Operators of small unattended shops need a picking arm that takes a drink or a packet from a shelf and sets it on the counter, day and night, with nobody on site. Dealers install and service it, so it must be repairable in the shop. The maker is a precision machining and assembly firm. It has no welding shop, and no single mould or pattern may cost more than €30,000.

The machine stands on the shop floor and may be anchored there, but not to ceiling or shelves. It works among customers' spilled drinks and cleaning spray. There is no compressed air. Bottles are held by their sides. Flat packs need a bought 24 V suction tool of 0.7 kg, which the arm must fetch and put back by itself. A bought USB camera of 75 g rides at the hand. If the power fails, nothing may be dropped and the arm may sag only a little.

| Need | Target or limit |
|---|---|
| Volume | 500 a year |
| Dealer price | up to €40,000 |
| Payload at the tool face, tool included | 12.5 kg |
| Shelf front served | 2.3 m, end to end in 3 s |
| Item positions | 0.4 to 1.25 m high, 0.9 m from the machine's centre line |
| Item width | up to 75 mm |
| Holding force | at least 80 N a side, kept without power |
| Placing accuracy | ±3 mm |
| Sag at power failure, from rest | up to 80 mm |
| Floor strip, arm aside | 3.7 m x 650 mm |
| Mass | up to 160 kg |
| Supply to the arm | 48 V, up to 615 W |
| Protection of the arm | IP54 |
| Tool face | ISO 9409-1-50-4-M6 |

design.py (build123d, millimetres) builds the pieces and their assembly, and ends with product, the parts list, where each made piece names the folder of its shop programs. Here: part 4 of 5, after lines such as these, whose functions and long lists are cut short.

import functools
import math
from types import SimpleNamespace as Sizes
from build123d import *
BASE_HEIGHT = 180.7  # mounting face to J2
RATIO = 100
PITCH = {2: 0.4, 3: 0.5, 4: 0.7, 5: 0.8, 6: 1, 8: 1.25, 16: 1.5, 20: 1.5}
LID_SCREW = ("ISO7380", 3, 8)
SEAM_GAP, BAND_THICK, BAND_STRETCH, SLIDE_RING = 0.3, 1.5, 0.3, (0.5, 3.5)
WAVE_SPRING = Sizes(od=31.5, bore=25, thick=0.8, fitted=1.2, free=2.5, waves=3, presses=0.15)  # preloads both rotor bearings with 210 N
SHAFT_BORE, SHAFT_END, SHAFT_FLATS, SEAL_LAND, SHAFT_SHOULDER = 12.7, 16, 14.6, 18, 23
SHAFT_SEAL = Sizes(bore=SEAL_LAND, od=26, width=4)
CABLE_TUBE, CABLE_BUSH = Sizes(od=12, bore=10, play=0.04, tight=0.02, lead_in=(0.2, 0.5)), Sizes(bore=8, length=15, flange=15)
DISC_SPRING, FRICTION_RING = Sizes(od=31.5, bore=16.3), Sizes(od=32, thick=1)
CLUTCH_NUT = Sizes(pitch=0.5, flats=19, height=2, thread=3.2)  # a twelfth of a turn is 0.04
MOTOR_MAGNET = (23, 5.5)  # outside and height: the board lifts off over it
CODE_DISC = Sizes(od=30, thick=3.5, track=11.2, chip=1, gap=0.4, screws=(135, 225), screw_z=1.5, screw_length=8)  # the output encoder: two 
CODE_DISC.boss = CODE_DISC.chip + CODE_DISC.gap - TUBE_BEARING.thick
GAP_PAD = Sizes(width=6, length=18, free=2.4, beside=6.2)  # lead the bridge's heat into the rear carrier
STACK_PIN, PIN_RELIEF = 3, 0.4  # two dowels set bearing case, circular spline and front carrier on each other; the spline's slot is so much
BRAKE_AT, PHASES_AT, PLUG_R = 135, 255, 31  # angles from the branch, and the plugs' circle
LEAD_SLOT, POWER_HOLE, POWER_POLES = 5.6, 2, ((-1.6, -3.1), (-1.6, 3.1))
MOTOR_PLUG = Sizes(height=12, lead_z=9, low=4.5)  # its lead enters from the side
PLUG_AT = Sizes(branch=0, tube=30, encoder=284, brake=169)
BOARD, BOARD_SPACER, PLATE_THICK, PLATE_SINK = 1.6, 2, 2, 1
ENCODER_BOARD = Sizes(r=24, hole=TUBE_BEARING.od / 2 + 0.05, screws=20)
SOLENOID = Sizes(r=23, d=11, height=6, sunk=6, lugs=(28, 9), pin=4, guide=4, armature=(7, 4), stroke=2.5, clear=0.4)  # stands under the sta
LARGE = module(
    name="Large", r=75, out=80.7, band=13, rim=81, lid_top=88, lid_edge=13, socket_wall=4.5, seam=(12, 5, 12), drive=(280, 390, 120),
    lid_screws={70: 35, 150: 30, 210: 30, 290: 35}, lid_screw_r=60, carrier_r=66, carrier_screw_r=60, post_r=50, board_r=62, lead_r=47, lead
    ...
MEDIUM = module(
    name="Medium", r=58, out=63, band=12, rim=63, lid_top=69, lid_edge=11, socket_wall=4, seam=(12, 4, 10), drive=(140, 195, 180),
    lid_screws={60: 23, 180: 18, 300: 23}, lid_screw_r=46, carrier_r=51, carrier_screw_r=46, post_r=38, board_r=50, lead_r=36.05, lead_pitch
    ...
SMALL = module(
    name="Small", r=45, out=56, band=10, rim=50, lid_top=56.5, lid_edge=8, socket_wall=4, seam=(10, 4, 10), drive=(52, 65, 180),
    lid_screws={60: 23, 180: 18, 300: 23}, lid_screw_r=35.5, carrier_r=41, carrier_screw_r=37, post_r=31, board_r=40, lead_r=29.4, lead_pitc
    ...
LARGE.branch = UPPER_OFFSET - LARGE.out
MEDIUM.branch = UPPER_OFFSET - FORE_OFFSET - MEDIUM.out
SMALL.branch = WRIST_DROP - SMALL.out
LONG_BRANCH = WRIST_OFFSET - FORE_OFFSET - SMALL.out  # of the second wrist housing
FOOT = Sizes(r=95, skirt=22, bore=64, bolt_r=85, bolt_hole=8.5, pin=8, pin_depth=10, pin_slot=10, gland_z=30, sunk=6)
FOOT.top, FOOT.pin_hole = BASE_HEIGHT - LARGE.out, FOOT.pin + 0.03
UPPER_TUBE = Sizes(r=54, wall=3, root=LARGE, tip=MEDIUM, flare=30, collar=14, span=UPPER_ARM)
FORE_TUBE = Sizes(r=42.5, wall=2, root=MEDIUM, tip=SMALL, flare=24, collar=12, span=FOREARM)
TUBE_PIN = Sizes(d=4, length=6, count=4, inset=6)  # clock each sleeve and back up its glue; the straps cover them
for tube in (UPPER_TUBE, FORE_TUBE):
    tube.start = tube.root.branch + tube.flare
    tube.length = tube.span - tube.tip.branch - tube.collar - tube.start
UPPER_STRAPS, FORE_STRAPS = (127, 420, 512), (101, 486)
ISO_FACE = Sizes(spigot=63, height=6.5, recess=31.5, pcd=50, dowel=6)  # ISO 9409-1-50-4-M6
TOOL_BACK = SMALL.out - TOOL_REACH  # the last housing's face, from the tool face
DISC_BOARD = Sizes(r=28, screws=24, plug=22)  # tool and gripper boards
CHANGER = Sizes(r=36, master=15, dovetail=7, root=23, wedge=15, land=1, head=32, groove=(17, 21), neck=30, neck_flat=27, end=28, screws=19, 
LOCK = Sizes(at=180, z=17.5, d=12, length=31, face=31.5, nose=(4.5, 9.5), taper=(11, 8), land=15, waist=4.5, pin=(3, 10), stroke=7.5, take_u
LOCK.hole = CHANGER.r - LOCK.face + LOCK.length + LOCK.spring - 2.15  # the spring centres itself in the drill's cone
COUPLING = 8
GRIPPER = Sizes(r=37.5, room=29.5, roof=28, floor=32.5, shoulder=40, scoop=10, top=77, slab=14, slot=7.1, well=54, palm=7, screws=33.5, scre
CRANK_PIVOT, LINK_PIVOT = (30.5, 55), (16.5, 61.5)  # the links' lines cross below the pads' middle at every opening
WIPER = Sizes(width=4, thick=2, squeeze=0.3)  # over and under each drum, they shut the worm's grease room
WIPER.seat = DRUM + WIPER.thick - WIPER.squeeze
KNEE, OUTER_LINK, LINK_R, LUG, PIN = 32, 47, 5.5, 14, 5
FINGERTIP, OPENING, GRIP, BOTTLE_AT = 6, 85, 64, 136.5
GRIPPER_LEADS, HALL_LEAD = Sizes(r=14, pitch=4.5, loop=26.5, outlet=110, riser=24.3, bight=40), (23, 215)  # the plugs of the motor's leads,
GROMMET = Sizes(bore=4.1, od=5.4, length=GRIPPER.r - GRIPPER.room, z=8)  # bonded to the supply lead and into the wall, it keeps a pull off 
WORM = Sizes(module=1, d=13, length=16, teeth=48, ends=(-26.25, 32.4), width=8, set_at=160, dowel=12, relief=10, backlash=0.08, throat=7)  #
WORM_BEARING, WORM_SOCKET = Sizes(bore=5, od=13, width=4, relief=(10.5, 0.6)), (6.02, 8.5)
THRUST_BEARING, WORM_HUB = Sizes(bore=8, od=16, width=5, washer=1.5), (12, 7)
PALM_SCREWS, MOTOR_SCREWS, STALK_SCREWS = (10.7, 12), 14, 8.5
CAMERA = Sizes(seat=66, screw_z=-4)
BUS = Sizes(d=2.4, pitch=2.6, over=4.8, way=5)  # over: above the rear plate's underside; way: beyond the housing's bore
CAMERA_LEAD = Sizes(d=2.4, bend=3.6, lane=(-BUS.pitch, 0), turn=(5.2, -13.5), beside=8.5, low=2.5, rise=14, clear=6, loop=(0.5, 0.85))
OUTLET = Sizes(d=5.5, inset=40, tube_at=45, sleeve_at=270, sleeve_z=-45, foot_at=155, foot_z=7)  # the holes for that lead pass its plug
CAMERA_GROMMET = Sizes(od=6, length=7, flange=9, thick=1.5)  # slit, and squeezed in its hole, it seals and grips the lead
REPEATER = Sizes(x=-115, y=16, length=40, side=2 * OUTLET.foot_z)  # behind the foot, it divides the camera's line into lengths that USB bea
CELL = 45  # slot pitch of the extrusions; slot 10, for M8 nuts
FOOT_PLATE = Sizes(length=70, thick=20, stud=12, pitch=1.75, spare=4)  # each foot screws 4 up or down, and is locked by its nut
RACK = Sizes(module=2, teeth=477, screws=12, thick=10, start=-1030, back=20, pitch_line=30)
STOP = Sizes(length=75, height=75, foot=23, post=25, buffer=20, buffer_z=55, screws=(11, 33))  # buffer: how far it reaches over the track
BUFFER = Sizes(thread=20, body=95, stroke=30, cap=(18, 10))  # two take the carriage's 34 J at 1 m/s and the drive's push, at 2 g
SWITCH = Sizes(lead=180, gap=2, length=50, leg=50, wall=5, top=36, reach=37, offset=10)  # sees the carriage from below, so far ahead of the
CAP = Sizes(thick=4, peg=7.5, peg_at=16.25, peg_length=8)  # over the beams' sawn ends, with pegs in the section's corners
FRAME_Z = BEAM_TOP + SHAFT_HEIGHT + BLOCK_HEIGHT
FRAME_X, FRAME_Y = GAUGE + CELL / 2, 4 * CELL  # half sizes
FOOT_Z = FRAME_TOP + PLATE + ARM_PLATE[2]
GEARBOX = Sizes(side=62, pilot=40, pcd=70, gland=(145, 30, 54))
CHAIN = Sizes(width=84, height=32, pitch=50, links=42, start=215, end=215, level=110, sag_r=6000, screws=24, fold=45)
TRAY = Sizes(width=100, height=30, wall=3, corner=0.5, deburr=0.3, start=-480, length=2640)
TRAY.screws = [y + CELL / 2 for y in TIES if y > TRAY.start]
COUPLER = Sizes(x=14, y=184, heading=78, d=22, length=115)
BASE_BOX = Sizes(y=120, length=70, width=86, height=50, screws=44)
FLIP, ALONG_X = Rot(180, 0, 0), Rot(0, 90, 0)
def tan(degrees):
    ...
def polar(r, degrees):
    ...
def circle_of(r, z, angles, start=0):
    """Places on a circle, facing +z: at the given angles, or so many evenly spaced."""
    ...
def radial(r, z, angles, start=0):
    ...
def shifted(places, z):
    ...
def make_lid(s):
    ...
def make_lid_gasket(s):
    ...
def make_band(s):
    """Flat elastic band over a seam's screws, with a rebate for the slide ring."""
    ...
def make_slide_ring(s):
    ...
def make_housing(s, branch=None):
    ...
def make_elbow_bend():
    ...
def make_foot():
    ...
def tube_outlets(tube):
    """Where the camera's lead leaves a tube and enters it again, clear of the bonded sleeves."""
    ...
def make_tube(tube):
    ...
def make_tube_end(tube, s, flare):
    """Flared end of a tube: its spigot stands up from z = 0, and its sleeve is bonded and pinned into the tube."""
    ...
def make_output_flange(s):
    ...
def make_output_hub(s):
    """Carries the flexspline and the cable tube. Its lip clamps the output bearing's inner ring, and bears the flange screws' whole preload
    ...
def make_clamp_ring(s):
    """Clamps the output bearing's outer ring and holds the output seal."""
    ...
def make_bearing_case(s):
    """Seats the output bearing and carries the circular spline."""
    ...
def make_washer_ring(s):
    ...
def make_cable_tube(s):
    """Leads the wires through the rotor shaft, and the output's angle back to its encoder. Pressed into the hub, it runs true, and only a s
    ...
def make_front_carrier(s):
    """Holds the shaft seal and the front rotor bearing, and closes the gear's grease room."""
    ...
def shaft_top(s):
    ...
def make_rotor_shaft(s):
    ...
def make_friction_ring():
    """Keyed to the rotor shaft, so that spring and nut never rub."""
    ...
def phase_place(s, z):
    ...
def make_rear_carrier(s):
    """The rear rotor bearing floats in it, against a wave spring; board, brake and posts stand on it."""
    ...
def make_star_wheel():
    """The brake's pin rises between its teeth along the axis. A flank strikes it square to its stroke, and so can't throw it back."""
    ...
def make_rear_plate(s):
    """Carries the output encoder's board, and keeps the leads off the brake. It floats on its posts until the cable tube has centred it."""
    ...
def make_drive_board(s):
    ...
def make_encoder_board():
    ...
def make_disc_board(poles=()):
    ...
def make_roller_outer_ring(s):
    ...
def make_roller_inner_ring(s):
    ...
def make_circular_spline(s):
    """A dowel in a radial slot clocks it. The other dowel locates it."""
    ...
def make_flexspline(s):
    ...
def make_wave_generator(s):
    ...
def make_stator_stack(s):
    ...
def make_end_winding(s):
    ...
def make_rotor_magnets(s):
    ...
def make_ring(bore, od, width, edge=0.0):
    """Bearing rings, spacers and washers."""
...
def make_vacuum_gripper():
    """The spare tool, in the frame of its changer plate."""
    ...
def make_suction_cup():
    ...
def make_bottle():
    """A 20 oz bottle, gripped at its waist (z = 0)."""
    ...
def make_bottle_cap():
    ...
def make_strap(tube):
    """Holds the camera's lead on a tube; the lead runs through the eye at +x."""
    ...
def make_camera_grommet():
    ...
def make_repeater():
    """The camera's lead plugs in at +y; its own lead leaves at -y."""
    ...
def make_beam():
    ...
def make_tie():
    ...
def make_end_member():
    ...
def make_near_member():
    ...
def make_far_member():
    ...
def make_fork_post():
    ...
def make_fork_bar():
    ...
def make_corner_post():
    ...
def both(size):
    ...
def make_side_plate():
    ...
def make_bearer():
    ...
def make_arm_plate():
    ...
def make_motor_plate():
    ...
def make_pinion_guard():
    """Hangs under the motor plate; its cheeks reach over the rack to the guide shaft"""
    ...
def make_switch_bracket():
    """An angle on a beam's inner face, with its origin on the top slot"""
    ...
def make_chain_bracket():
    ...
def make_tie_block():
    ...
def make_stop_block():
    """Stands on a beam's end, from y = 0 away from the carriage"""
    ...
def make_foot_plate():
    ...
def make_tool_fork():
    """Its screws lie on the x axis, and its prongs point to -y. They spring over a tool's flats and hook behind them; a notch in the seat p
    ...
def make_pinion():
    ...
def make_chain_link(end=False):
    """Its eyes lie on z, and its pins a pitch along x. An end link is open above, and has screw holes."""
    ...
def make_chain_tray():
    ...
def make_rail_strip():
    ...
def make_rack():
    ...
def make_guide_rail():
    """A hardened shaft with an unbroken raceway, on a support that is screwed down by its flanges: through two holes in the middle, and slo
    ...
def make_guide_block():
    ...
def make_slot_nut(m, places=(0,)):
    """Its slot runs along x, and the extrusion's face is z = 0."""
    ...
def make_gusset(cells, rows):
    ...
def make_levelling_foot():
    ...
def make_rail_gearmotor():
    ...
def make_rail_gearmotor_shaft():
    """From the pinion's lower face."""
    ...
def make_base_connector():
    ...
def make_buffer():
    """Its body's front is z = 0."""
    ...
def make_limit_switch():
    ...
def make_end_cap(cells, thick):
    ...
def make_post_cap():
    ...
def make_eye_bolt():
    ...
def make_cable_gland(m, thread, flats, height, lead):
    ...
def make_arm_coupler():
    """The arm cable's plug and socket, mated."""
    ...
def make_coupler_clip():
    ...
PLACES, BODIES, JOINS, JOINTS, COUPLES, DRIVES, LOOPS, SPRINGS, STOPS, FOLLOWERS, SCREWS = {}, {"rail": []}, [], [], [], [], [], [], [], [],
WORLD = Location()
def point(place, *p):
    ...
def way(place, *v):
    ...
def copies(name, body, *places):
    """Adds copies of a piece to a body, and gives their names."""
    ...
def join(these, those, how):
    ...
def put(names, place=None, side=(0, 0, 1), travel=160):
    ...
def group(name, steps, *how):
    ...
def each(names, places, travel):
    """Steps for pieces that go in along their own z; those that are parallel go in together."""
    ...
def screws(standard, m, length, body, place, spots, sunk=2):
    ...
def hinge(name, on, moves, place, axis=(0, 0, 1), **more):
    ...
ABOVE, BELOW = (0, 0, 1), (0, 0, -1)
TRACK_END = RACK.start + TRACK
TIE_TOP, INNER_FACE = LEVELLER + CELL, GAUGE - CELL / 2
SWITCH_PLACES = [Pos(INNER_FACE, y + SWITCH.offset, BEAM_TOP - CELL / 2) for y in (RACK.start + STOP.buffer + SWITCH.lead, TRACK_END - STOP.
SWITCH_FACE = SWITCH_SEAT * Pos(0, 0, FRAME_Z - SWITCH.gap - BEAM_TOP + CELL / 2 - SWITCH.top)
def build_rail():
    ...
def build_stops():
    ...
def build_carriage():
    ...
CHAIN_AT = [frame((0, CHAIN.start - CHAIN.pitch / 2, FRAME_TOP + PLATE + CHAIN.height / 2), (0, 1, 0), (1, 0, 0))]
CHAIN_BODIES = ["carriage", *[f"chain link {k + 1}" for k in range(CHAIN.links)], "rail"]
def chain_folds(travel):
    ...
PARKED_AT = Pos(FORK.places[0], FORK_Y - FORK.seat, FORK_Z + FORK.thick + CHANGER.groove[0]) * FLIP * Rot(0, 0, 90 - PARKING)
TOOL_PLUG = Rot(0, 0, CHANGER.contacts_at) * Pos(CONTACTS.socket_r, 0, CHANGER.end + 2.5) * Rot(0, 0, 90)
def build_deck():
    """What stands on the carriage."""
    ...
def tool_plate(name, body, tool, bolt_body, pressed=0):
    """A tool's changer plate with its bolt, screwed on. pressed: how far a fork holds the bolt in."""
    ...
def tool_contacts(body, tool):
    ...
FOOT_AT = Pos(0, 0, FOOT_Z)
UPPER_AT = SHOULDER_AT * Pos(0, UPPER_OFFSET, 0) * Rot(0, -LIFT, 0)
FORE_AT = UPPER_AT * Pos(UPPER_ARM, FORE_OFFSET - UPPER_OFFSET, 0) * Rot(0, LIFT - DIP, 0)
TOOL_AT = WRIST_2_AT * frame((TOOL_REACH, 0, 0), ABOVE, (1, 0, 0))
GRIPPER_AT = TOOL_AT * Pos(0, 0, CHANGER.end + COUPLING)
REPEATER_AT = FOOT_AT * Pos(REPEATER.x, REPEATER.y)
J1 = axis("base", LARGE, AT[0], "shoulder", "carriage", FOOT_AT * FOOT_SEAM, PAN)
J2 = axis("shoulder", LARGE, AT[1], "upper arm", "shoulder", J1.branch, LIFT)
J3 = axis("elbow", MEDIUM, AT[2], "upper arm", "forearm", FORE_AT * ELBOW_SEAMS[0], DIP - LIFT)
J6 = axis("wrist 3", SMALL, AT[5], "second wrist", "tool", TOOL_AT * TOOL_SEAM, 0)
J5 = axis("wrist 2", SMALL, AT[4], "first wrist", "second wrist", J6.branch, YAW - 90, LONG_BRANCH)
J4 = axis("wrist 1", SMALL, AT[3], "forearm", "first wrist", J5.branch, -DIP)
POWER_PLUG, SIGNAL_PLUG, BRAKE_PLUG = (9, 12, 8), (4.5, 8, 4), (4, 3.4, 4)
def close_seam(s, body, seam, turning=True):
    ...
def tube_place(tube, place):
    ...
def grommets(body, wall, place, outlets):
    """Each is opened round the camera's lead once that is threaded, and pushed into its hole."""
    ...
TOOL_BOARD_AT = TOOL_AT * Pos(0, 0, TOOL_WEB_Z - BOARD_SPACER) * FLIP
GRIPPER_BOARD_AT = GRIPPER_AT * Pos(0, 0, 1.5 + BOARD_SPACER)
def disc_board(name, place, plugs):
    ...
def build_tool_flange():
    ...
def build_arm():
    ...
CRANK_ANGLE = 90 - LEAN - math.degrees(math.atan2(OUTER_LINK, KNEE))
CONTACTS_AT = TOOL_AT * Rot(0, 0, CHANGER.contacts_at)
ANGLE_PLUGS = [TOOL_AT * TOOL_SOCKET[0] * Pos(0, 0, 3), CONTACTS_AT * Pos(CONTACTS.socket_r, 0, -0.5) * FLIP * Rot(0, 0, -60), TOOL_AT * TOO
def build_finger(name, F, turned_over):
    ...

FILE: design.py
def build_hand():
    T, G, body = TOOL_AT, GRIPPER_AT, "tool"
    W = G * Rot(0, 0, 90 + WORM.teeth * (CRANK_ANGLE + WORM.set_at - SECTOR_MIDDLE - 180))
    motor, worm = copies("Gripper motor", body, G * Pos(0, 0, GRIPPER.roof)) + copies("Gripper motor shaft", "worm", W * Pos(0, 0, GRIPPER.roof)), W * Pos(0, 0, CRANK_PIVOT[1])
    top = G * Pos(0, 0, GRIPPER.top)
    cup, palm, drums = copies("Gripper body", body, G), copies("Palm", body, top), [G * F * Pos(*CRANK_PIVOT) for F in FINGERS]
    hood_wipers = join(copies("Wiper", body, *[p * Rot(0, 0, 180) * Pos(WIPER.width / 2, -WIPER.seat) for p in drums]), palm, "glue")
    plugs = [("Signal plug", Rot(0, 0, INLET_AT) * Pos(DISC_BOARD.plug, 0)), ("Signal plug", Rot(0, 0, HALL_LEAD[1]) * Pos(HALL_LEAD[0], 0)), ("Motor plug 3 A", Pos(GRIPPER_LEADS.r, 0))]
    worm_steps = [
        put(copies("Worm", "worm", worm)),
        put(copies("Thrust bearing shaft washer", "worm", top * Pos(0, 0, -THRUST_BEARING.width)) + copies("Thrust bearing housing washer", body, top * Pos(0, 0, -THRUST_BEARING.washer)), G, ABOVE, 20),
        put(copies("Worm bearing outer ring", body, top) + join(copies("Worm bearing inner ring", "worm", top), ["Worm-1"], "press"), G, ABOVE, 20)]
    inlet = G * GRIPPER_INLET[0] * Pos(0, 0, -GROMMET.length)
    gripper = [
        put(cup), put(join(copies("Wiper", body, *[p * Pos(0, -WIPER.seat) for p in drums]), cup, "glue"), G, ABOVE, 40),
        put(join(copies("Lead grommet", body, inlet), cup, "glue"), inlet, ABOVE, 12),
        *group("worm drive", [put(motor), *group("worm with bearings", worm_steps, G, ABOVE, 20), *screws("ISO4026", 3, 4, "worm", worm, shifted(WORM_SCREW, 0.5))], G, BELOW, 100),
        *screws("ISO10642", 3, 10, body, G, circle_of(MOTOR_SCREWS, GRIPPER.floor, [90, 270]))]
    fingers = [build_finger(name, G * F, k) for k, (name, F) in enumerate(zip(("near", "far"), FINGERS))]
    gripper += [*fingers[0][:3], *fingers[1][:3], *group("palm", [put(palm), put(hood_wipers, G, BELOW, 5)], G, ABOVE, 20),
                *screws("ISO7380", 3, 12, body, top, palm_screws(GRIPPER.palm)), *fingers[0][3:], *fingers[1][3:]]
    gripper += group("coupling", [put(copies("Gripper coupling", body, G)), *disc_board("Gripper board", GRIPPER_BOARD_AT, plugs)], G, BELOW, 30)
    gripper += screws("ISO4762", 3, 40, body, G, circle_of(GRIPPER.screws, GRIPPER.screw_seat, 4, 45), 10)
    gripper += tool_plate("gripper plate", body, T, "lock")
    bolt = T * radial(LOCK.face, LOCK.z, [LOCK.at])[0]
    JOINTS.append({"name": "lock", "type": "slide", "on": body, "moves": "lock", "at": point(bolt), "axis": way(bolt, *BELOW), "range": [0, LOCK.stroke + LOCK.spare]})
    SPRINGS.append({"copy": "Lock spring-1", "from": [body, point(bolt, 0, 0, -LOCK.length - LOCK.spring)], "to": ["lock", point(bolt, 0, 0, -LOCK.length)]})
    master, pin = copies("Changer master", body, T), copies("Flange pin", body, T * Pos(-ISO_FACE.pcd / 2, 0, CHANGER.pin_depth - CHANGER.pin))
    flange = [*build_tool_flange(), *group("changer master", [put(master), put(join(pin, master, "press"), T, BELOW, 15)], T, ABOVE, 20),
              *screws("ISO7380", 6, 12, body, T, circle_of(ISO_FACE.pcd / 2, CHANGER_FLOOR - 3.8, 4, 45))]
    hand = gripper + group("tool flange", flange, T, (0, 1, 0), 90)
    hand[-1]["aside"] = {BODIES["lock"][0]: way(bolt, 0, 0, -LOCK.stroke)}  # as at each change of tools, the master slides over the pressed bolt
    hinge("worm", body, "worm", G)
    COUPLES.append({"follows": "worm", "drive": "grip", "ratio": WORM.teeth, "between": ["Worm-1", "Worm sector-1"]})
    COUPLES.append({"follows": "far crank", "drive": "worm", "ratio": 1 / WORM.teeth, "between": ["Worm sector-2", "Worm-1"]})
    DRIVES.append({"joint": "grip", "by": motor, "rated": 11, "peak": 22, "speed": 80, "brake": True})  # for both fingers; packed with MoS2 grease, the worm passes 40 %; it closes free at this speed, and at half of it against the rated torque; the brake is its self-locking
    steps = [*group("hand", hand, T, ABOVE, 30), *close_seam(SMALL, body, J6.socket),
             put(copies("Robot contacts", body, CONTACTS_AT), CONTACTS_AT, (1, 0, 0), 30),
             *screws("ISO4762", 3, 16, body, T, radial(CONTACTS.screw_seat, CONTACT_SCREW_Z[0], [CHANGER.contacts_at + 8])), *tool_contacts(body, T),
             *each(copies("Angle plug", body, *ANGLE_PLUGS), ANGLE_PLUGS, 7),
             put(copies("Camera stalk", body, T), T, (1, 0, 0), 30), *screws("ISO7380", 4, 10, body, T, stalk_screws(CHANGER.flat + 4)),
             put(join(copies("Insert", body, *[T * p for p in camera_screws(CAMERA.seat)]), ["Camera stalk-1"], "press"), T, (1, 0, 0), 10),  # knurled, and melted in
             put(copies("Camera", body, T), T, (1, 0, 0), 20), *screws("ISO4762", 3, 12, body, T, camera_screws(CAMERA.seat + 7)),
             *grommets(body, "Tool sleeve-1", T, TOOL_OUTLET)]
    held = G * Pos(0, 0, BOTTLE_AT) * ALONG_X
    JOINTS.append({"name": "bottle", "type": "slide", "on": body, "moves": "bottle", "at": point(held), "axis": way(G), "range": [0, 70], "comes_out": True, "holds_by": ["Finger pad-1", "Bottle-1"]})
    return steps + [put(copies("Bottle", "bottle", held) + copies("Bottle cap", "bottle", held), G, ABOVE, 70)]


RAIL_RANGE = [RACK.start + STOP.buffer + FRAME_Y, round(TRACK_END - STOP.buffer - FRAME_Y, 2)]
ORDER = build_rail() + build_carriage() + build_stops() + build_deck() + build_arm() + build_hand()


# ================================================================ cables
def cable(d, finish, *corners, bend=3.2):
    """A lead through corners (body, point), each rounded to so many diameters or to a radius given third."""
    points = [Vector(c[1]) for c in corners]
    ways = [(b - a).normalized() for a, b in zip(points, points[1:])]
    through = [(corners[0][0], points[0], ways[0])]
    for corner, p, before, after in zip(corners[1:], points[1:], ways, ways[1:]):
        half, r = math.radians(before.get_angle(after)) / 2, corner[2] if len(corner) > 2 else bend * d
        if half < 0.04:
            through.append((corner[0], p, (before + after).normalized()))
        else:
            through += [(corner[0], p - before * r * math.tan(half), before), (corner[0], p + (after - before).normalized() * r * (1 / math.cos(half) - 1), (before + after).normalized()),
                        (corner[0], p + after * r * math.tan(half), after)]
    through.append((corners[-1][0], points[-1], ways[-1]))
    return {"d": d, "finish": finish, "through": [[body, [round(c, 2) for c in p], [round(c, 4) for c in v]] for body, p, v in through]}


def on(body, place, *points):
    return [(body, point(place, *p[:3]), *p[3:]) for p in points]


def to_tube(j, y):
    """From a drive board over the rear plate and down the cable tube."""
    s, over = j.s, j.s.plate_z + BUS.over
    return on(j.case, j.at * Rot(0, 0, PLUG_AT.tube), (PLUG_R, y, s.board_top + POWER_PLUG[2]), (PLUG_R, y, over), (0, y, over), (0, y, s.deck))


def to_branch(j, y, reach):
    """From a drive board down the cable way and out along the branch."""
    s, z = j.s, j.s.board_top + 3
    return on(j.case, j.at, (PLUG_R + POWER_PLUG[0] / 2, y, z), (s.inner + BUS.way, y, z), (s.inner + BUS.way, y, 0), (reach, y, 0))


def bus(y):
    return [to_tube(J1, y) + on("carriage", FOOT_AT, (y, 0, FOOT.top + 10), (y, 0, FOOT.gland_z, 25), (y, FOOT.r - 12, FOOT.gland_z)),
            to_branch(J1, y, LARGE.branch + 10) + to_tube(J2, y)[::-1],
            to_branch(J2, y, UPPER_TUBE.start) + to_branch(J3, -y, UPPER_TUBE.start)[::-1],
            to_tube(J3, y) + on("forearm", FORE_AT, (0, MEDIUM.branch + 10, y), (0, 0, y, 55)) + to_branch(J4, -y, FORE_TUBE.start)[::-1],
            to_tube(J4, y) + to_branch(J5, y, LONG_BRANCH + 5)[::-1],
            to_tube(J5, y) + to_branch(J6, y, SMALL.branch + 5)[::-1],
            to_tube(J6, y) + on("tool", TOOL_AT, (0, y, TOOL_BACK + 5)) + on("tool", TOOL_BOARD_AT, (0, -y, POWER_PLUG[2]))]


def motor_lead(j):
    """Three cores in one sleeve: from the winding up through the notches of carrier and board, and round to the plug."""
    s, z = j.s, j.s.board_top + MOTOR_PLUG.lead_z
    start, *corners = [polar(*p) for p in s.lead.way]
    return cable(s.lead.d, "black plastic", *on(j.case, j.at, (*start, s.stack_top + s.motor.ends), *[(*p, z) for p in corners]), *on(j.case, j.at * phase_place(s, z), (0, -1.5 * s.lead_pitch, 0)))


def joint_leads(j):
    s, top = j.s, j.s.board_top + SIGNAL_PLUG[2]
    under_board = s.plate_z - BOARD - SIGNAL_PLUG[2] / 2
    plug, coil = polar(PLUG_R, PLUG_AT.brake - BRAKE_AT), (SOLENOID.lugs[0] + 1, 3.5)
    return [motor_lead(j), cable(1.6, "orange plastic", *on(j.case, j.at * Rot(0, 0, PLUG_AT.encoder), (ENCODER_BOARD.screws + SIGNAL_PLUG[0] / 2, 0, under_board), (PLUG_R, 0, under_board), (PLUG_R, 0, top))),
            cable(1.4, "black plastic", *on(j.case, j.at * Rot(0, 0, BRAKE_AT), (*coil, s.deck + 1.5), (*coil, top + 5.5), (*plug, top + 5.5), (*plug, top)))]


def gripper_leads():
    """The motor's three phases, its Hall lead and the supply lead's cores lie slack round it: they are plugged in while the coupling is held 35 off the body."""
    g, board = GRIPPER_LEADS, 1.5 + BOARD_SPACER + BOARD

    def to_motor(angles, z):
        return [(*polar(g.loop, a), z) for a in (*angles, g.outlet)] + [(*polar(20, g.outlet), z)]

    low, high = board + MOTOR_PLUG.low - 1.2, GRIPPER.roof - 5
    phases = [cable(1.1, f"{colour} plastic", *on("tool", GRIPPER_AT, (g.r + 2.2, k * g.pitch, low), (g.loop, k * g.pitch, low), (g.loop, k * g.pitch, z), *to_motor((35, 60, 85), z)))
              for k, z, colour in ((-1, high - 2.5, "red"), (0, high - 4.5, "white"), (1, high - 6.5, "black"))]
    plug, bight = board + SIGNAL_PLUG[2], polar(g.loop, g.bight)
    supply = cable(1.6, "grey plastic", *on("tool", GRIPPER_AT * Rot(0, 0, INLET_AT), (GRIPPER.room, 0, GROMMET.z), (g.riser, 0, GROMMET.z), (g.riser, 0, high - 2),
                                            (*bight, high - 2), (*bight, plug + 1.5), (DISC_BOARD.plug, 0, plug)))
    return phases + [supply, cable(1.6, "grey plastic", *on("tool", GRIPPER_AT, (*polar(*HALL_LEAD), plug), (*polar(*HALL_LEAD), high), *to_motor((185, 160, 135), high)))]


def past_board(j):
    """The camera's lead in a joint: up the cable tube behind the bus, over the rear plate, down beside the power plug, and out along the branch."""
    s, c = j.s, CAMERA_LEAD
    over, low, down = s.plate_z + BUS.over, s.board_top + c.low, s.inner + BUS.way + BUS.pitch
    return on(j.case, j.at, (*c.lane, s.deck), (*c.lane, over), (*c.turn, over), (s.post_r, -c.beside, over), (s.post_r, -c.beside, low),
              (down, -c.beside, low), (down, 0, BUS.pitch)) + on(j.case, j.branch, (BUS.pitch, 0, -5))


def through_wall(body, outlet, depth):
    """From inside, straight out through a grommet."""
    return on(body, outlet, (0, 0, -depth), (0, 0, CAMERA_LEAD.rise))


def along_tube(body, place, tube, straps):
    """Out of a tube at its root, round a loop into the straps' eyes, and round another loop back in at its tip."""
    (near, far), halves = CAMERA_LEAD.loop, []
    ends = ((tube.root, tube.root.branch, -1, straps[0] - 5), (tube.tip, tube.span - tube.tip.branch, 1, straps[-1] + 12))
    for outlet, (s, seam, outward, eye) in zip(tube_outlets(tube), ends):
        top = s.r + CAMERA_LEAD.clear
        z, y = polar(top, OUTLET.tube_at)
        loop = [(seam + outward * reach * s.r, share * y, top, s.r / 3) for reach, share in ((near, 1), (far, 0.5), (near, 0))]
        halves.append(through_wall(body, tube_place(tube, place) * outlet, tube.r - 10) + on(body, place, (seam, y, z), *loop, (seam, 0, top), (eye, 0, tube.r + 3)))
    return halves[0] + halves[1][::-1]


def camera_lead():
    """From the repeater to the camera. It is laid untwisted with each joint in the middle of its range; only the grommets and straps hold it."""
    c, z = CAMERA_LEAD, OUTLET.foot_z
    corners = [*on("carriage", FOOT_AT, (REPEATER.x, REPEATER.y + REPEATER.length / 2, z), (REPEATER.x, REPEATER.x * tan(OUTLET.foot_at), z, 10), (*polar(FOOT.r - CAMERA_GROMMET.length, OUTLET.foot_at), z)),
               *on("carriage", J1.at, (*c.lane, z - BASE_HEIGHT, 25), (*c.lane, LARGE.face)), *past_board(J1), *past_board(J2),
               *along_tube("upper arm", UPPER_AT, UPPER_TUBE, UPPER_STRAPS), *past_board(J3)[::-1], *on("forearm", FORE_AT, (BUS.pitch, MEDIUM.branch - 10, 0), (BUS.pitch, 8, 0, 45)),
               *along_tube("forearm", FORE_AT, FORE_TUBE, FORE_STRAPS), *past_board(J4)[::-1], *past_board(J5)[::-1], *past_board(J6)[::-1],
               *on("tool", TOOL_AT, (*c.lane, OUTLET.sleeve_z)), *through_wall("tool", TOOL_AT * TOOL_OUTLET[0], 15),
               *on("tool", TOOL_AT, (50, -55, OUTLET.sleeve_z, 30), (CAMERA.seat + 7, -10, OUTLET.sleeve_z), (CAMERA.seat + 7, -10, -32))]
    return cable(c.d, "dark grey plastic", *corners, bend=c.bend)


def in_chain(x):
    """Along the cable chain, from the carriage to the base connector."""
    pins = [(body, point(place, 0, 0, x), 60) for body, place in zip(CHAIN_BODIES, CHAIN_AT)]
    return pins[4:] + [("rail", [x, BASE_BOX.y + BASE_BOX.length / 2, CHAIN_AT[-1].position.Z])]


def outer_cables():
    chain_z, arm_z, motor_z, box_z = CHAIN_AT[0].position.Z, FOOT_Z + FOOT.gland_z, FRAME_Z + GEARBOX.gland[2], TIE_TOP + 42
    coupler = Pos(COUPLER.x, COUPLER.y, arm_z) * Rot(0, 0, COUPLER.heading)
    lane = point(coupler, COUPLER.length / 2 + 6, 0, 0)[0]
    leads = [
        cable(12.1, "black rubber", *on("carriage", FOOT_AT, (0, FOOT.r - 12, FOOT.gland_z)), *on("carriage", coupler, (-COUPLER.x / polar(1, COUPLER.heading)[0], 0, 0), (-COUPLER.length / 2, 0, 0))),
        cable(10.5, "black rubber", *on("carriage", coupler, (COUPLER.length / 2, 0, 0), (COUPLER.length / 2 + 6, 0, 0)), *on("carriage", WORLD, (lane, CHAIN.start + 62, arm_z), (lane, CHAIN.start + 90, chain_z)), *in_chain(lane)),
        cable(8, "orange plastic", *on("carriage", WORLD, (-10, 30, motor_z), (-10, 114, motor_z), (-10, 114, chain_z)), *in_chain(-10)),
        camera_lead(),
        cable(3.5, "dark grey plastic", *on("carriage", REPEATER_AT, (0, -REPEATER.length / 2, OUTLET.foot_z), (0, -REPEATER.length / 2 - 12, OUTLET.foot_z, 20)),
              *on("carriage", FOOT_AT, (*polar(102, 215), 47, 25), *[(*polar(96, a), 47, 88) for a in range(240, 391, 30)], (40, 112, 25, 30), (-25, 130, 3, 20), (-25, 190, chain_z - FOOT_Z)), *in_chain(-25)),
        cable(4.5, "black rubber", *on("tool", ANGLE_PLUGS[0], (16, 0, 16), (26, 0, 16)), *on("tool", TOOL_AT, (50, 45, -78, 25), (8, 58, -98, 22), (-28, 66, -55, 22)), *on("tool", ANGLE_PLUGS[1], (34, 0, 16), (16, 0, 16))),
        *[cable(4, "black rubber", *on(body, tool * TOOL_PLUG, (16, 0, 16), (28, 0, 16)), *on(body, tool * Pos(0, 0, CHANGER.end + COUPLING) * Rot(0, 0, INLET_AT), (66, 0, GROMMET.z), (r, 0, GROMMET.z)))
          for body, tool, r in (("tool", TOOL_AT, GRIPPER.room), ("carriage", PARKED_AT, GRIPPER.r))],
        cable(1.6, "grey plastic", *on("tool", TOOL_BOARD_AT, (DISC_BOARD.plug + SIGNAL_PLUG[0] / 2, 0, BOARD + 2.4)), *on("tool", TOOL_AT * TOOL_SOCKET[0], (0, 0, -7))),
        *gripper_leads()]
    for bracket, end in zip(SWITCH_PLACES, (-1, 1)):
        x, y, z = point(bracket * SWITCH_FACE, 0, 0, -SWITCH.length)
        side, low, inlet = TRAY.width / 2 + 20, TIE_TOP + 3, BASE_BOX.y + 15 * end
        leads.append(cable(3, "black rubber", *on("rail", WORLD, (x, y, z), (x, y, low + 20), (side, y, low), (side, inlet, low), (side, inlet, box_z), (BASE_BOX.width / 2, inlet, box_z))))
    return leads


AT_COUNTER, AT_COOLER = {"rail": 0, "base": 0, "wrist 2": 0}, {"rail": 640, "base": 140, "wrist 2": 38}


def ride(start, end, seconds):
    count, steps = round(abs(end["rail"] - start["rail"]) / 8), []
    for k in range(1, count + 1):
        move = {name: round(a + (end[name] - a) * k / count, 3) for name, a in start.items()}
        folds = zip(CHAIN_BODIES[1:], chain_folds(0)[1:], chain_folds(move["rail"])[1:])
        share = (math.acos(1 - 2 * k / count) - math.acos(1 - 2 * (k - 1) / count)) / math.pi
        steps.append({"move": move | {name: round(b - a, 4) for name, a, b in folds}, "seconds": round(share * seconds, 4), "steady": True})
    return steps


def placed(name, shape):
    return [place * shape for place in PLACES[name]]


if __name__ == "__main__":
    assembly = Compound(children=[
        *placed("Beam", make_beam()),  # Beam
        *placed("Beam cap", make_end_cap(3, CAP.thick)),  # Beam cap
        *placed("Slot nut M8", make_slot_nut(8)),  # Slot nut M8
        *placed("Double slot nut", make_slot_nut(8, both(CELL / 2))),  # Double slot nut
        *placed("Slot nut M5", make_slot_nut(5)),  # Slot nut M5
        *placed("Levelling foot", make_levelling_foot()),  # Levelling foot
        *placed("Foot plate", make_foot_plate()),  # Foot plate
        *placed("Foot nut", make_nut(FOOT_PLATE.stud, 18, 6)),  # Foot nut
        *placed("Tie", make_tie()),  # Tie
        *placed("Slot nut M4", make_slot_nut(4)),  # Slot nut M4
        *placed("Gusset", make_gusset(2, 2)),  # Gusset
        *placed("Corner bracket", make_gusset(1, 1)),  # Corner bracket
        *placed("Rack", make_rack()),  # Rack
        *placed("Rail strip", make_rail_strip()),  # Rail strip
        *placed("Low guide rail", make_guide_rail()),  # Low guide rail
        *placed("Chain tray", make_chain_tray()),  # Chain tray
        *placed("Base connector", make_base_connector()),  # Base connector
        *placed("Nut M6", make_nut(6, 10, 7)),  # Nut M6
        *placed("Far member", make_far_member()),  # Far member
        *placed("Near member", make_near_member()),  # Near member
        *placed("End member", make_end_member()),  # End member
        *placed("Side plate", make_side_plate()),  # Side plate
        *placed("Guide block", make_guide_block()),  # Guide block
        *placed("Rail gearmotor", make_rail_gearmotor()),  # Rail gearmotor
        *placed("Rail gearmotor shaft", make_rail_gearmotor_shaft()),  # Rail gearmotor shaft
        *placed("Pinion", make_pinion()),  # Pinion
        *placed("Motor gland", make_cable_gland(16, 6, 18, 21, 8)),  # Motor gland

        *placed("Motor plate", make_motor_plate()),  # Motor plate
        *placed("Pinion guard", make_pinion_guard()),  # Pinion guard
        *placed("Stop block", make_stop_block()),  # Stop block
        *placed("Buffer", make_buffer()),  # Buffer
        *placed("Buffer nut", make_nut(BUFFER.thread, 26, 8)),  # Buffer nut
        *placed("Switch bracket", make_switch_bracket()),  # Switch bracket
        *placed("Limit switch", make_limit_switch()),  # Limit switch
        *placed("Switch nut", make_nut(8, 13, 4)),  # Switch nut
        *placed("Bearer", make_bearer()),  # Bearer
        *placed("Bearer gusset", make_gusset(1, 2)),  # Bearer gusset
        *placed("Nut M8", make_nut(8, 13, 6.8)),  # Nut M8
        *placed("Arm plate", make_arm_plate()),  # Arm plate
        *placed("Foot pin", make_dowel(FOOT.pin, 20)),  # Foot pin
        *placed("Chain bracket", make_chain_bracket()),  # Chain bracket
        *placed("Chain end link", make_chain_link(end=True)),  # Chain end link
        *placed("Chain link", make_chain_link()),  # Chain link
        *placed("Corner post", make_corner_post()),  # Corner post
        *placed("Post cap", make_post_cap()),  # Post cap
        *placed("Tie block", make_tie_block()),  # Tie block
        *placed("Eye bolt", make_eye_bolt()),  # Eye bolt
        *placed("Fork post", make_fork_post()),  # Fork post
        *placed("Fork bar", make_fork_bar()),  # Fork bar
        *placed("Tool fork", make_tool_fork()),  # Tool fork
        *placed("Vacuum gripper", make_vacuum_gripper()),  # Vacuum gripper
        *placed("Suction cup", make_suction_cup()),  # Suction cup
        *placed("Changer plate", make_changer_plate()),  # Changer plate
        *placed("Pressed lock spring", make_ring(6.4, 8, LOCK.spring - LOCK.stroke)),  # Pressed lock spring
        *placed("Lock bolt", make_lock_bolt()),  # Lock bolt
        *placed("Lock pin", make_dowel(*LOCK.pin)),  # Lock pin
        *placed("Tool contacts", make_contact_block(CHANGER.master, CHANGER.end + 2, CONTACT_SCREW_Z[1], 1)),  # Tool contacts
        *placed("Angle plug", make_angle_plug()),  # Angle plug
        *placed("Foot", make_foot()),  # Foot
        *placed("Cable gland", make_cable_gland(20, 7, 24, 24, 12.1)),  # Cable gland
        *placed("Coupler clip", make_coupler_clip()),  # Coupler clip
        *placed("Arm coupler", make_arm_coupler()),  # Arm coupler
        *placed("Large housing", make_housing(LARGE)),  # Large housing
        *placed("Large output hub", make_output_hub(LARGE)),  # Large output hub
        *placed("Large rotor shaft", make_rotor_shaft(LARGE)),  # Large rotor shaft
        *placed("Large cable tube", make_cable_tube(LARGE)),  # Large cable tube
        *placed("Large stator", make_stator_stack(LARGE)),  # Large stator
        *placed("Large rotor", make_rotor_magnets(LARGE)),  # Large rotor
        *placed("Large circular spline", make_circular_spline(LARGE)),  # Large circular spline
        *placed("Large flexspline", make_flexspline(LARGE)),  # Large flexspline
        *placed("Large wave generator", make_wave_generator(LARGE)),  # Large wave generator
        *placed("Large front carrier", make_front_carrier(LARGE)),  # Large front carrier
        *placed("Large clamp ring", make_clamp_ring(LARGE)),  # Large clamp ring
        *placed("Large drive board", make_drive_board(LARGE)),  # Large drive board
        *placed("Encoder board", make_encoder_board()),  # Encoder board
        *placed("Star wheel", make_star_wheel()),  # Star wheel
        *placed("Brake solenoid", make_brake_solenoid()),  # Brake solenoid
        *placed("Brake pin", make_brake_pin()),  # Brake pin
        *placed("Large friction spring", make_friction_spring(LARGE)),  # Large friction spring
        *placed("Rotor bearing outer ring", make_rotor_bearing(True)),  # Rotor bearing outer ring
        *placed("Rotor bearing inner ring", make_rotor_bearing(False)),  # Rotor bearing inner ring
        *placed("Shaft seal", make_lip_seal(SHAFT_SEAL)),  # Shaft seal
        *placed("Circlip", make_circlip()),  # Circlip
        *placed("Large roller bearing outer ring", make_roller_outer_ring(LARGE)),  # Large roller bearing outer ring
        *placed("Large roller bearing inner ring", make_roller_inner_ring(LARGE)),  # Large roller bearing inner ring
        *placed("Large bearing case", make_bearing_case(LARGE)),  # Large bearing case
        *placed("Large washer ring", make_washer_ring(LARGE)),  # Large washer ring
        *placed("Power plug", make_power_plug()),  # Power plug
        *placed("Signal plug", make_plug(*SIGNAL_PLUG)),  # Signal plug
        *placed("Brake plug", make_plug(*BRAKE_PLUG)),  # Brake plug
        *placed("Large end winding", make_end_winding(LARGE)),  # Large end winding
        *placed("Large output seal", make_lip_seal(LARGE.seal)),  # Large output seal
        *placed("Large output flange", make_output_flange(LARGE)),  # Large output flange
        *placed("Cable bush", make_cable_bush()),  # Cable bush
        *placed("Large rear carrier", make_rear_carrier(LARGE)),  # Large rear carrier
        *placed("Large stack pin", make_dowel(STACK_PIN, LARGE.stack_pin)),  # Large stack pin
        *placed("Wave spring", make_wave_spring()),  # Wave spring
        *placed("Tube seal", make_tube_seal()),  # Tube seal
        *placed("Tube bearing", make_tube_bearing()),  # Tube bearing
        *placed("Clutch nut", make_nut(SHAFT_END, CLUTCH_NUT.flats, CLUTCH_NUT.height)),  # Clutch nut
        *placed("Motor plug 30 A", make_motor_plug(LARGE.lead_pitch, MOTOR_PLUG.height)),  # Motor plug 30 A
        *placed("Motor plug 10 A", make_motor_plug(SMALL.lead_pitch, MOTOR_PLUG.height)),  # Motor plug 10 A
        *placed("Gap pad", make_gap_pad()),  # Gap pad
        *placed("Board spacer", make_ring(3.2, 6, BOARD_SPACER)),  # Board spacer
        *placed("Plate post 20", make_post(20, 8)),  # Plate post 20
        *placed("Motor encoder ring", make_ring(SEAL_LAND + 0.05, *MOTOR_MAGNET, 0.3)),  # Motor encoder ring
        *placed("Friction ring", make_friction_ring()),  # Friction ring
        *placed("Output encoder ring", make_code_disc()),  # Output encoder ring
        *placed("Lid post 35", make_post(35, 4)),  # Lid post 35
        *placed("Lid post 30", make_post(30, 4)),  # Lid post 30
        *placed("Large rear plate", make_rear_plate(LARGE)),  # Large rear plate
        *placed("Large slide ring", make_slide_ring(LARGE)),  # Large slide ring
        *placed("Large band", make_band(LARGE)),  # Large band
        *placed("Upper tube", make_tube(UPPER_TUBE)),  # Upper tube
        *placed("Upper tube flare", make_tube_end(UPPER_TUBE, UPPER_TUBE.root, UPPER_TUBE.flare)),  # Upper tube flare
        *placed("Upper tube collar", make_tube_end(UPPER_TUBE, UPPER_TUBE.tip, UPPER_TUBE.collar)),  # Upper tube collar
        *placed("Tube pin", make_dowel(TUBE_PIN.d, TUBE_PIN.length)),  # Tube pin
        *placed("Medium housing", make_housing(MEDIUM)),  # Medium housing
        *placed("Medium output hub", make_output_hub(MEDIUM)),  # Medium output hub
        *placed("Medium rotor shaft", make_rotor_shaft(MEDIUM)),  # Medium rotor shaft
        *placed("Medium cable tube", make_cable_tube(MEDIUM)),  # Medium cable tube
        *placed("Medium stator", make_stator_stack(MEDIUM)),  # Medium stator
        *placed("Medium rotor", make_rotor_magnets(MEDIUM)),  # Medium rotor
        *placed("Medium circular spline", make_circular_spline(MEDIUM)),  # Medium circular spline
        *placed("Medium flexspline", make_flexspline(MEDIUM)),  # Medium flexspline
        *placed("Medium wave generator", make_wave_generator(MEDIUM)),  # Medium wave generator
        *placed("Medium front carrier", make_front_carrier(MEDIUM)),  # Medium front carrier
        *placed("Medium clamp ring", make_clamp_ring(MEDIUM)),  # Medium clamp ring
        *placed("Medium drive board", make_drive_board(MEDIUM)),  # Medium drive board
        *placed("Medium friction spring", make_friction_spring(MEDIUM)),  # Medium friction spring
        *placed("Medium roller bearing outer ring", make_roller_outer_ring(MEDIUM)),  # Medium roller bearing outer ring
        *placed("Medium roller bearing inner ring", make_roller_inner_ring(MEDIUM)),  # Medium roller bearing inner ring
        *placed("Medium bearing case", make_bearing_case(MEDIUM)),  # Medium bearing case
        *placed("Medium washer ring", make_washer_ring(MEDIUM)),  # Medium washer ring
        *placed("Medium end winding", make_end_winding(MEDIUM)),  # Medium end winding
        *placed("Medium output seal", make_lip_seal(MEDIUM.seal)),  # Medium output seal
        *placed("Medium output flange", make_output_flange(MEDIUM)),  # Medium output flange
        *placed("Medium rear carrier", make_rear_carrier(MEDIUM)),  # Medium rear carrier
        *placed("Plate post 17", make_post(17, 8)),  # Plate post 17
        *placed("Lid post 23", make_post(23, 4)),  # Lid post 23
        *placed("Lid post 18", make_post(18, 4)),  # Lid post 18
        *placed("Medium stack pin", make_dowel(STACK_PIN, MEDIUM.stack_pin)),  # Medium stack pin
        *placed("Medium rear plate", make_rear_plate(MEDIUM)),  # Medium rear plate
        *placed("Medium band", make_band(MEDIUM)),  # Medium band
        *placed("Elbow bend", make_elbow_bend()),  # Elbow bend
        *placed("Medium slide ring", make_slide_ring(MEDIUM)),  # Medium slide ring
        *placed("Forearm tube", make_tube(FORE_TUBE)),  # Forearm tube
        *placed("Forearm tube flare", make_tube_end(FORE_TUBE, FORE_TUBE.root, FORE_TUBE.flare)),  # Forearm tube flare
        *placed("Forearm tube collar", make_tube_end(FORE_TUBE, FORE_TUBE.tip, FORE_TUBE.collar)),  # Forearm tube collar
        *placed("Small housing", make_housing(SMALL)),  # Small housing
        *placed("Small output hub", make_output_hub(SMALL)),  # Small output hub
        *placed("Small rotor shaft", make_rotor_shaft(SMALL)),  # Small rotor shaft
        *placed("Small cable tube", make_cable_tube(SMALL)),  # Small cable tube
        *placed("Small stator", make_stator_stack(SMALL)),  # Small stator
        *placed("Small rotor", make_rotor_magnets(SMALL)),  # Small rotor
        *placed("Small circular spline", make_circular_spline(SMALL)),  # Small circular spline
        *placed("Small flexspline", make_flexspline(SMALL)),  # Small flexspline
        *placed("Small wave generator", make_wave_generator(SMALL)),  # Small wave generator
        *placed("Small front carrier", make_front_carrier(SMALL)),  # Small front carrier
        *placed("Small clamp ring", make_clamp_ring(SMALL)),  # Small clamp ring
        *placed("Small drive board", make_drive_board(SMALL)),  # Small drive board
        *placed("Small friction spring", make_friction_spring(SMALL)),  # Small friction spring
        *placed("Small roller bearing outer ring", make_roller_outer_ring(SMALL)),  # Small roller bearing outer ring
        *placed("Small roller bearing inner ring", make_roller_inner_ring(SMALL)),  # Small roller bearing inner ring
        *placed("Small bearing case", make_bearing_case(SMALL)),  # Small bearing case
        *placed("Small washer ring", make_washer_ring(SMALL)),  # Small washer ring
        *placed("Small end winding", make_end_winding(SMALL)),  # Small end winding
        *placed("Small output seal", make_lip_seal(SMALL.seal)),  # Small output seal
        *placed("Small output flange", make_output_flange(SMALL)),  # Small output flange
        *placed("Small rear carrier", make_rear_carrier(SMALL)),  # Small rear carrier
        *placed("Small stack pin", make_dowel(STACK_PIN, SMALL.stack_pin)),  # Small stack pin
        *placed("Small rear plate", make_rear_plate(SMALL)),  # Small rear plate
        *placed("Small band", make_band(SMALL)),  # Small band
        *placed("Long wrist housing", make_housing(SMALL, LONG_BRANCH)),  # Long wrist housing
        *placed("Small slide ring", make_slide_ring(SMALL)),  # Small slide ring
        *placed("Large lid gasket", make_lid_gasket(LARGE)),  # Large lid gasket
        *placed("Large lid", make_lid(LARGE)),  # Large lid
        *placed("Medium lid gasket", make_lid_gasket(MEDIUM)),  # Medium lid gasket
        *placed("Medium lid", make_lid(MEDIUM)),  # Medium lid
        *placed("Small lid gasket", make_lid_gasket(SMALL)),  # Small lid gasket
        *placed("Small lid", make_lid(SMALL)),  # Small lid
        *placed("Upper strap", make_strap(UPPER_TUBE)),  # Upper strap
        *placed("Forearm strap", make_strap(FORE_TUBE)),  # Forearm strap
        *placed("Camera grommet", make_camera_grommet()),  # Camera grommet
        *placed("Camera repeater", make_repeater()),  # Camera repeater
        *placed("Gripper motor", make_gripper_motor()),  # Gripper motor
        *placed("Gripper motor shaft", make_gripper_motor_shaft()),  # Gripper motor shaft
        *placed("Gripper body", make_gripper_body()),  # Gripper body
        *placed("Worm", make_worm()),  # Worm
        *placed("Lead grommet", make_ring(GROMMET.bore, GROMMET.od, GROMMET.length, 0.3)),  # Lead grommet
        *placed("Thrust bearing shaft washer", make_ring(THRUST_BEARING.bore, THRUST_BEARING.od - 0.2, THRUST_BEARING.width - THRUST_BEARING.washer)),  # Thrust bearing shaft washer
        *placed("Thrust bearing housing washer", make_ring(THRUST_BEARING.bore + 0.2, THRUST_BEARING.od - 0.04, THRUST_BEARING.washer)),  # Thrust bearing housing washer
        *placed("Worm bearing outer ring", make_ring(7.8, WORM_BEARING.od, WORM_BEARING.width)),  # Worm bearing outer ring
        *placed("Worm bearing inner ring", make_ring(WORM_BEARING.bore, 7.6, WORM_BEARING.width)),  # Worm bearing inner ring
        *placed("Crank", make_crank()),  # Crank
        *placed("Worm sector", make_worm_sector()),  # Worm sector
        *placed("Outer link", make_outer_link()),  # Outer link
        *placed("Knuckle spring", make_knuckle_spring()),  # Knuckle spring
        *placed("Inner link", make_inner_link()),  # Inner link
        *placed("Fingertip", make_fingertip()),  # Fingertip
        *placed("Sector pin", make_dowel(4, LUG)),  # Sector pin
        *placed("Finger pin", make_dowel(PIN, 2 * GRIPPER.slab)),  # Finger pin
        *placed("Link pin", make_dowel(PIN, 12)),  # Link pin
        *placed("Tip link", make_tip_link()),  # Tip link
        *placed("Finger pad", make_finger_pad()),  # Finger pad
        *placed("Palm", make_palm()),  # Palm
        *placed("Wiper", make_wiper()),  # Wiper
        *placed("Motor plug 3 A", make_motor_plug(GRIPPER_LEADS.pitch, MOTOR_PLUG.low)),  # Motor plug 3 A
        *placed("Gripper coupling", make_gripper_coupling()),  # Gripper coupling
        *placed("Gripper board", make_disc_board()),  # Gripper board
        *placed("Lock spring", make_ring(6.4, 8, LOCK.spring)),  # Lock spring
        *placed("Tool sleeve", make_tool_sleeve()),  # Tool sleeve
        *placed("Tool spacer", make_tool_spacer()),  # Tool spacer
        *placed("Tool flange", make_tool_flange()),  # Tool flange
        *placed("Tool board", make_disc_board(POWER_POLES)),  # Tool board
        *placed("Tool socket", make_tool_socket()),  # Tool socket
        *placed("Flange pin", make_dowel(ISO_FACE.dowel, CHANGER.pin)),  # Flange pin
        *placed("Changer master", make_changer_master()),  # Changer master
        *placed("Robot contacts", make_contact_block(0, CHANGER.master, CONTACT_SCREW_Z[0], -1)),  # Robot contacts
        *placed("Camera stalk", make_camera_stalk()),  # Camera stalk
        *placed("Insert", make_insert()),  # Insert
        *placed("Camera", make_camera()),  # Camera
        *placed("Bottle", make_bottle()),  # Bottle
        *placed("Bottle cap", make_bottle_cap()),  # Bottle cap
        *placed("Button screw M8x20", make_screw("ISO7380", 8, 20)),  # Button screw M8x20
        *placed("Cap screw M5x35", make_screw("ISO4762", 5, 35)),  # Cap screw M5x35
        *placed("Countersunk screw M4x14", make_screw("ISO10642", 4, 14)),  # Countersunk screw M4x14
        *placed("Button screw M6x16", make_screw("ISO7380", 6, 16)),  # Button screw M6x16
        *placed("Button screw M8x25", make_screw("ISO7380", 8, 25)),  # Button screw M8x25
        *placed("Button screw M8x16", make_screw("ISO7380", 8, 16)),  # Button screw M8x16
        *placed("Set screw M4x6", make_screw("ISO4026", 4, 6)),  # Set screw M4x6
        *placed("Button screw M5x12", make_screw("ISO7380", 5, 12)),  # Button screw M5x12
        *placed("Cap screw M8x35", make_screw("ISO4762", 8, 35)),  # Cap screw M8x35
        *placed("Countersunk screw M8x20", make_screw("ISO10642", 8, 20)),  # Countersunk screw M8x20
        *placed("Button screw M6x12", make_screw("ISO7380", 6, 12)),  # Button screw M6x12
        *placed("Button screw M8x80", make_screw("ISO7380", 8, 80)),  # Button screw M8x80
        *placed("Button screw M8x30", make_screw("ISO7380", 8, 30)),  # Button screw M8x30
        *placed("Cap screw M5x20", make_screw("ISO4762", 5, 20)),  # Cap screw M5x20
        *placed("Cap screw M3x16", make_screw("ISO4762", 3, 16)),  # Cap screw M3x16
        *placed("Cap screw M8x25", make_screw("ISO4762", 8, 25)),  # Cap screw M8x25
        *placed("Cap screw M5x30", make_screw("ISO4762", 5, 30)),  # Cap screw M5x30
        *placed("Cap screw M8x30", make_screw("ISO4762", 8, 30)),  # Cap screw M8x30
        *placed("Button screw M3x10", make_screw("ISO7380", 3, 10)),  # Button screw M3x10
        *placed("Cap screw M2x6", make_screw("ISO4762", 2, 6)),  # Cap screw M2x6
        *placed("Cap screw M2x4", make_screw("ISO4762", 2, 4)),  # Cap screw M2x4
        *placed("Button screw M3x6", make_screw("ISO7380", 3, 6)),  # Button screw M3x6
        *placed("Set screw M2x8", make_screw("ISO4026", 2, 8)),  # Set screw M2x8
        *placed("Countersunk screw M5x12", make_screw("ISO10642", 5, 12)),  # Countersunk screw M5x12
        *placed("Cap screw M6x20", make_screw("ISO4762", 6, 20)),  # Cap screw M6x20
        *placed("Countersunk screw M4x20", make_screw("ISO10642", 4, 20)),  # Countersunk screw M4x20
        *placed("Cap screw M4x30", make_screw("ISO4762", 4, 30)),  # Cap screw M4x30
        *placed("Cap screw M6x25", make_screw("ISO4762", 6, 25)),  # Cap screw M6x25
        *placed("Countersunk screw M4x10", make_screw("ISO10642", 4, 10)),  # Countersunk screw M4x10
        *placed("Cap screw M5x16", make_screw("ISO4762", 5, 16)),  # Cap screw M5x16
        *placed("Cap screw M3x25", make_screw("ISO4762", 3, 25)),  # Cap screw M3x25
        *placed("Cap screw M4x20", make_screw("ISO4762", 4, 20)),  # Cap screw M4x20
        *placed("Button screw M3x8", make_screw("ISO7380", 3, 8)),  # Button screw M3x8
        *placed("Set screw M3x4", make_screw("ISO4026", 3, 4)),  # Set screw M3x4
        *placed("Countersunk screw M3x10", make_screw("ISO10642", 3, 10)),  # Countersunk screw M3x10
        *placed("Button screw M3x12", make_screw("ISO7380", 3, 12)),  # Button screw M3x12
        *placed("Cap screw M3x40", make_screw("ISO4762", 3, 40)),  # Cap screw M3x40
        *placed("Cap screw M4x10", make_screw("ISO4762", 4, 10)),  # Cap screw M4x10
        *placed("Button screw M4x10", make_screw("ISO7380", 4, 10)),  # Button screw M4x10
        *placed("Cap screw M3x12", make_screw("ISO4762", 3, 12)),  # Cap screw M3x12
        *placed("Countersunk screw M5x20", make_screw("ISO10642", 5, 20)),  # Countersunk screw M5x20
        *placed("Countersunk screw M8x16", make_screw("ISO10642", 8, 16)),  # Countersunk screw M8x16
        *placed("Flanged button screw M4x12", make_screw("ISO7380-2", 4, 12)),  # Flanged button screw M4x12
        *placed("Button screw M8x35", make_screw("ISO7380", 8, 35)),  # Button screw M8x35
    ])

    def made(name, material, finish, **more):
        return {name: {"folder": name.lower().replace(" ", "_"), "material": material, "finish": finish, **more}}

    def bought(name, what, material, finish, grams, **more):
        return {name: {"bought": what, "material": material, "finish": finish, "grams": grams, **more}}

    def threads(m, depth, places, male=False, pitch=None):
        return [{"male": male, "d": m, "pitch": pitch or PITCH[m], "from": point(p), "to": point(p, 0, 0, -depth)} for p in places]

    ALU, CAST, PROFILE, STEEL = "aluminium 6061-T6", "aluminium A356", "aluminium 6063-T6", "alloy steel 42CrMo4"
    BRIGHT, GREY, BLUE, NAVY, BLACK = "aluminium", "#8b8c8c paint", "#9cc6e6 plastic", "#1d3644 paint", "black anodised"

    def joint_pieces(s):
        n, g, m, b, f = s.name, s.gear, s.motor, s.bearing, s.spring
        gear = (f"strain wave reducer, high-torque cup component set {g.size} with hollow wave generator and boss for M{s.cup_screw[0]}, {RATIO} to 1, "
                f"{g.rated} N m at 2000 rpm, {g.average} N m average, {g.peak} N m repeated peak, {g.shock} N m momentary")
        motor = f"frameless torque motor {m.od} x {m.stack}, bore {m.bore}, {m.torque[0]} N m continuous, {m.torque[1]} N m peak, {m.per_amp} N m/A, wound for 48 V, {m.rpm} rpm"
        roller = f"crossed roller bearing {b.bore} x {b.od} x {b.width}, split outer ring, {b.kn} kN"
        return [
            made(f"{n} housing", CAST, GREY), made(f"{n} lid", "PC-ABS", BLUE), made(f"{n} lid gasket", "foam", "grey rubber"), made(f"{n} band", "rubber NBR", "black rubber"),
            *[made(f"{n} {piece}", ALU, BRIGHT) for piece in ("output flange", "clamp ring", "bearing case", "front carrier", "rear carrier")],
            made(f"{n} output hub", "aluminium 7075-T6", BRIGHT), made(f"{n} cable tube", "stainless steel 304", "ground steel"), {f"{n} stack pin": {"bought": f"ISO2338 {STACK_PIN}x{s.stack_pin}"}},
            made(f"{n} rotor shaft", STEEL, "steel", threads=threads(SHAFT_END, CLUTCH_NUT.thread, [Pos(0, 0, shaft_top(s))], True, CLUTCH_NUT.pitch)),
            made(f"{n} washer ring", "stainless steel 304", "stainless steel"), made(f"{n} rear plate", "aluminium 5052-H32", BRIGHT), made(f"{n} drive board", "FR4", "green"),
            bought(f"{n} slide ring", f"PTFE slide band {SLIDE_RING[1] + SEAM_GAP} x {SLIDE_RING[0]}, {round(2 * math.pi * s.groove)} long", "PTFE", "white plastic", round(s.r / 42, 1), flexible=True),
            bought(f"{n} circular spline", gear, "cast iron", "grey steel", g.grams[0]), bought(f"{n} flexspline", gear, "alloy steel", "bright steel", g.grams[1]),
            bought(f"{n} wave generator", gear, "bearing steel", "bright steel", g.grams[2]),
            bought(f"{n} stator", motor, "laminated silicon steel", "steel", m.grams[0]), bought(f"{n} end winding", motor, "copper, potted", "copper", m.grams[1] / 2),
            bought(f"{n} rotor", motor, "steel ring with neodymium magnets", "nickel", m.grams[2]),
            bought(f"{n} roller bearing outer ring", roller, "bearing steel", "ground steel", b.grams[0]), bought(f"{n} roller bearing inner ring", roller, "bearing steel", "ground steel", b.grams[1]),
            bought(f"{n} friction spring", f"disc spring {DISC_SPRING.od} x {DISC_SPRING.bore} x {f.thick}, {f.free} free, {f.newtons} N at {f.fitted}", "spring steel", "steel", round(4.5 * f.thick, 1)),
            bought(f"{n} output seal", f"rotary shaft seal {s.seal.bore} x {s.seal.od} x {s.seal.width}, nbr", "rubber NBR", "black rubber", s.seal.bore // 8)]

    RAIL_MOTOR = "servo motor 48 V 400 W, 1.27 N m, with brake, encoder and right-angle planetary gearbox 10 to 1"
    GRIPPER_MOTOR = "flat brushless gear motor 24 V 20 W, 40 x 17, with Hall sensors, 1.2 N m peak"
    BRAKE = f"tubular brake solenoid 12 V 3 W with flange, spring-applied pin, stroke {SOLENOID.stroke}"
    VACUUM = "electric vacuum gripper 24 V 20 W with one bellows cup"
    PIECES = [
        *joint_pieces(LARGE), *joint_pieces(MEDIUM), *joint_pieces(SMALL), made("Long wrist housing", CAST, GREY), made("Elbow bend", CAST, GREY),
        *[made(name, ALU, BRIGHT) for name in ("Foot", "Upper tube", "Upper tube flare", "Upper tube collar", "Forearm tube", "Forearm tube flare", "Forearm tube collar", "Tool sleeve", "Tool spacer", "Tool flange")],
        *[made(name, "FR4", "green") for name in ("Encoder board", "Tool board", "Gripper board")],
        made("Star wheel", "stainless steel 420", "stainless steel"), *[made(name, "stainless steel 304", "stainless steel") for name in ("Tool fork", "Lock bolt")],
        made("Pinion guard", "PA12", "black plastic"),
        *[made(name, ALU, "#4a4a4c anodised") for name in ("Changer master", "Changer plate")], made("Camera stalk", "PA12", "black plastic"),
        *[made(name, ALU, BLACK) for name in ("Gripper coupling", "Gripper body", "Palm", "Crank", "Outer link", "Inner link", "Fingertip")], made("Tip link", ALU, BRIGHT),
        made("Worm", STEEL, "steel"), made("Worm sector", "phosphor bronze", "bronze"), made("Finger pad", "rubber NBR", "black rubber"), made("Pinion", "steel C45", "blackened steel"),
        *[made(name, PROFILE, NAVY) for name in ("Beam", "Tie", "End member", "Near member", "Far member", "Fork post", "Fork bar", "Corner post", "Chain tray", "Switch bracket")],
        *[made(name, ALU, NAVY) for name in ("Side plate", "Bearer", "Motor plate", "Chain bracket", "Tie block", "Stop block", "Foot plate")], made("Rail strip", ALU, BLACK), made("Arm plate", ALU, "#3b4866 paint"),
        *[{name: {"bought": "{} M{}x{}".format(*size)} | ({"finish": "zinc steel"} if size == LID_SCREW else {})} for name, size in SCREWS.items() if size[0] != "ISO7380-2"],
        *[{name: {"bought": what}} for name, what in (
            ("Rotor bearing outer ring", "BEARING 6804"), ("Rotor bearing inner ring", "BEARING 6804"), ("Worm bearing outer ring", "BEARING 695"), ("Worm bearing inner ring", "BEARING 695"),
            ("Foot pin", "ISO2338 8x20"), ("Flange pin", "ISO2338 6x10"), ("Lock pin", "ISO2338 3x10"), ("Finger pin", "ISO2338 5x28"), ("Link pin", "ISO2338 5x12"), ("Sector pin", "ISO2338 4x14"),
            ("Insert", "INSERT M3x6"), ("Nut M6", "ISO7040 M6"), ("Switch nut", "ISO4035 M8x1"), ("Nut M8", "ISO4032 M8"), ("Foot nut", "ISO4035 M12"), ("Tube pin", "ISO2338 4x6"))],
        bought("Shaft seal", "rotary shaft seal 18 x 26 x 4, nbr", "rubber NBR", "black rubber", 2),
        bought("Circlip", "shaft circlip DIN 471 16 x 1, groove 15.2 x 1.1", "spring steel", "blackened steel", 0.7, flexible=True),
        bought("Wave spring", f"nested wave spring for a bearing of 32, two turns of 0.4, {WAVE_SPRING.free} free, 210 N at {WAVE_SPRING.fitted}", "spring steel", "steel", 1.8, flexible=True),
        bought("Tube seal", "rotary X-ring 12 x 1.78, fkm", "rubber FKM", "black rubber", 0.2), bought("Tube bearing", "flanged plain bearing 12 x 14 x 2.6, flange 16 x 1, dry-running", "POM", "grey plastic", 0.2),
        bought("Clutch nut", "thin hexagon nut M16 x 0.5, 19 across flats, 2 high, precoated with thread locker", "steel", "blackened steel", 1.8, threads=threads(SHAFT_END, CLUTCH_NUT.height, [FLIP], pitch=CLUTCH_NUT.pitch)),
        *[bought(f"Motor plug {amps} A", f"keyed plug and header, three poles of {amps} A, pitch {pitch}, side entry", "nylon", "white plastic", grams)
          for amps, pitch, grams in ((LARGE.lead.plug, LARGE.lead_pitch, 3), (SMALL.lead.plug, SMALL.lead_pitch, 1.5), (3, GRIPPER_LEADS.pitch, 0.5))],
        bought("Gap pad", f"thermal gap pad {GAP_PAD.length} x {GAP_PAD.width} x {GAP_PAD.free}, 6 W/mK, insulating, self-adhesive", "silicone", "grey rubber", 0.8),
        made("Friction ring", "phosphor bronze", "bronze"), bought("Cable bush", "flanged plastic bush 8 x 10 x 15", "nylon", "grey plastic", 0.7),
        *[bought(f"Thrust bearing {side} washer", "thrust ball bearing F8-16M, 8 x 16 x 5, 4.9 kN", "bearing steel", "ground steel", grams) for side, grams in (("shaft", 2.5), ("housing", 1.4))],
        bought("Motor encoder ring", "ring magnet 23 x 18 x 6, magnetised across", "neodymium", "nickel", 7),
        bought("Output encoder ring", "absolute magnetic code disc 30 x 12 on a hub for two set screws, nonius tracks of 32 and 31 pole pairs", "steel with bonded ferrite", "blackened steel", 15,
               threads=threads(2, (CODE_DISC.od - CABLE_TUBE.od) / 2, disc_screws(CODE_DISC.od / 2))),
        bought("Brake solenoid", BRAKE, "steel and copper", "zinc steel", 7), bought("Brake pin", BRAKE, "hardened steel", "steel", 2),
        bought("Power plug", "keyed header with two push-on terminals of 30 A, 4.6 across, and a two-pole data plug", "nylon", "red plastic", 2),
        bought("Signal plug", "keyed plug and header, pitch 1", "nylon", "white plastic", 0.3), bought("Brake plug", "keyed plug and header, two poles", "nylon", "white plastic", 0.2),
        bought("Board spacer", "nylon spacer 3.2 x 6 x 2", "nylon", "white plastic", 0.1),
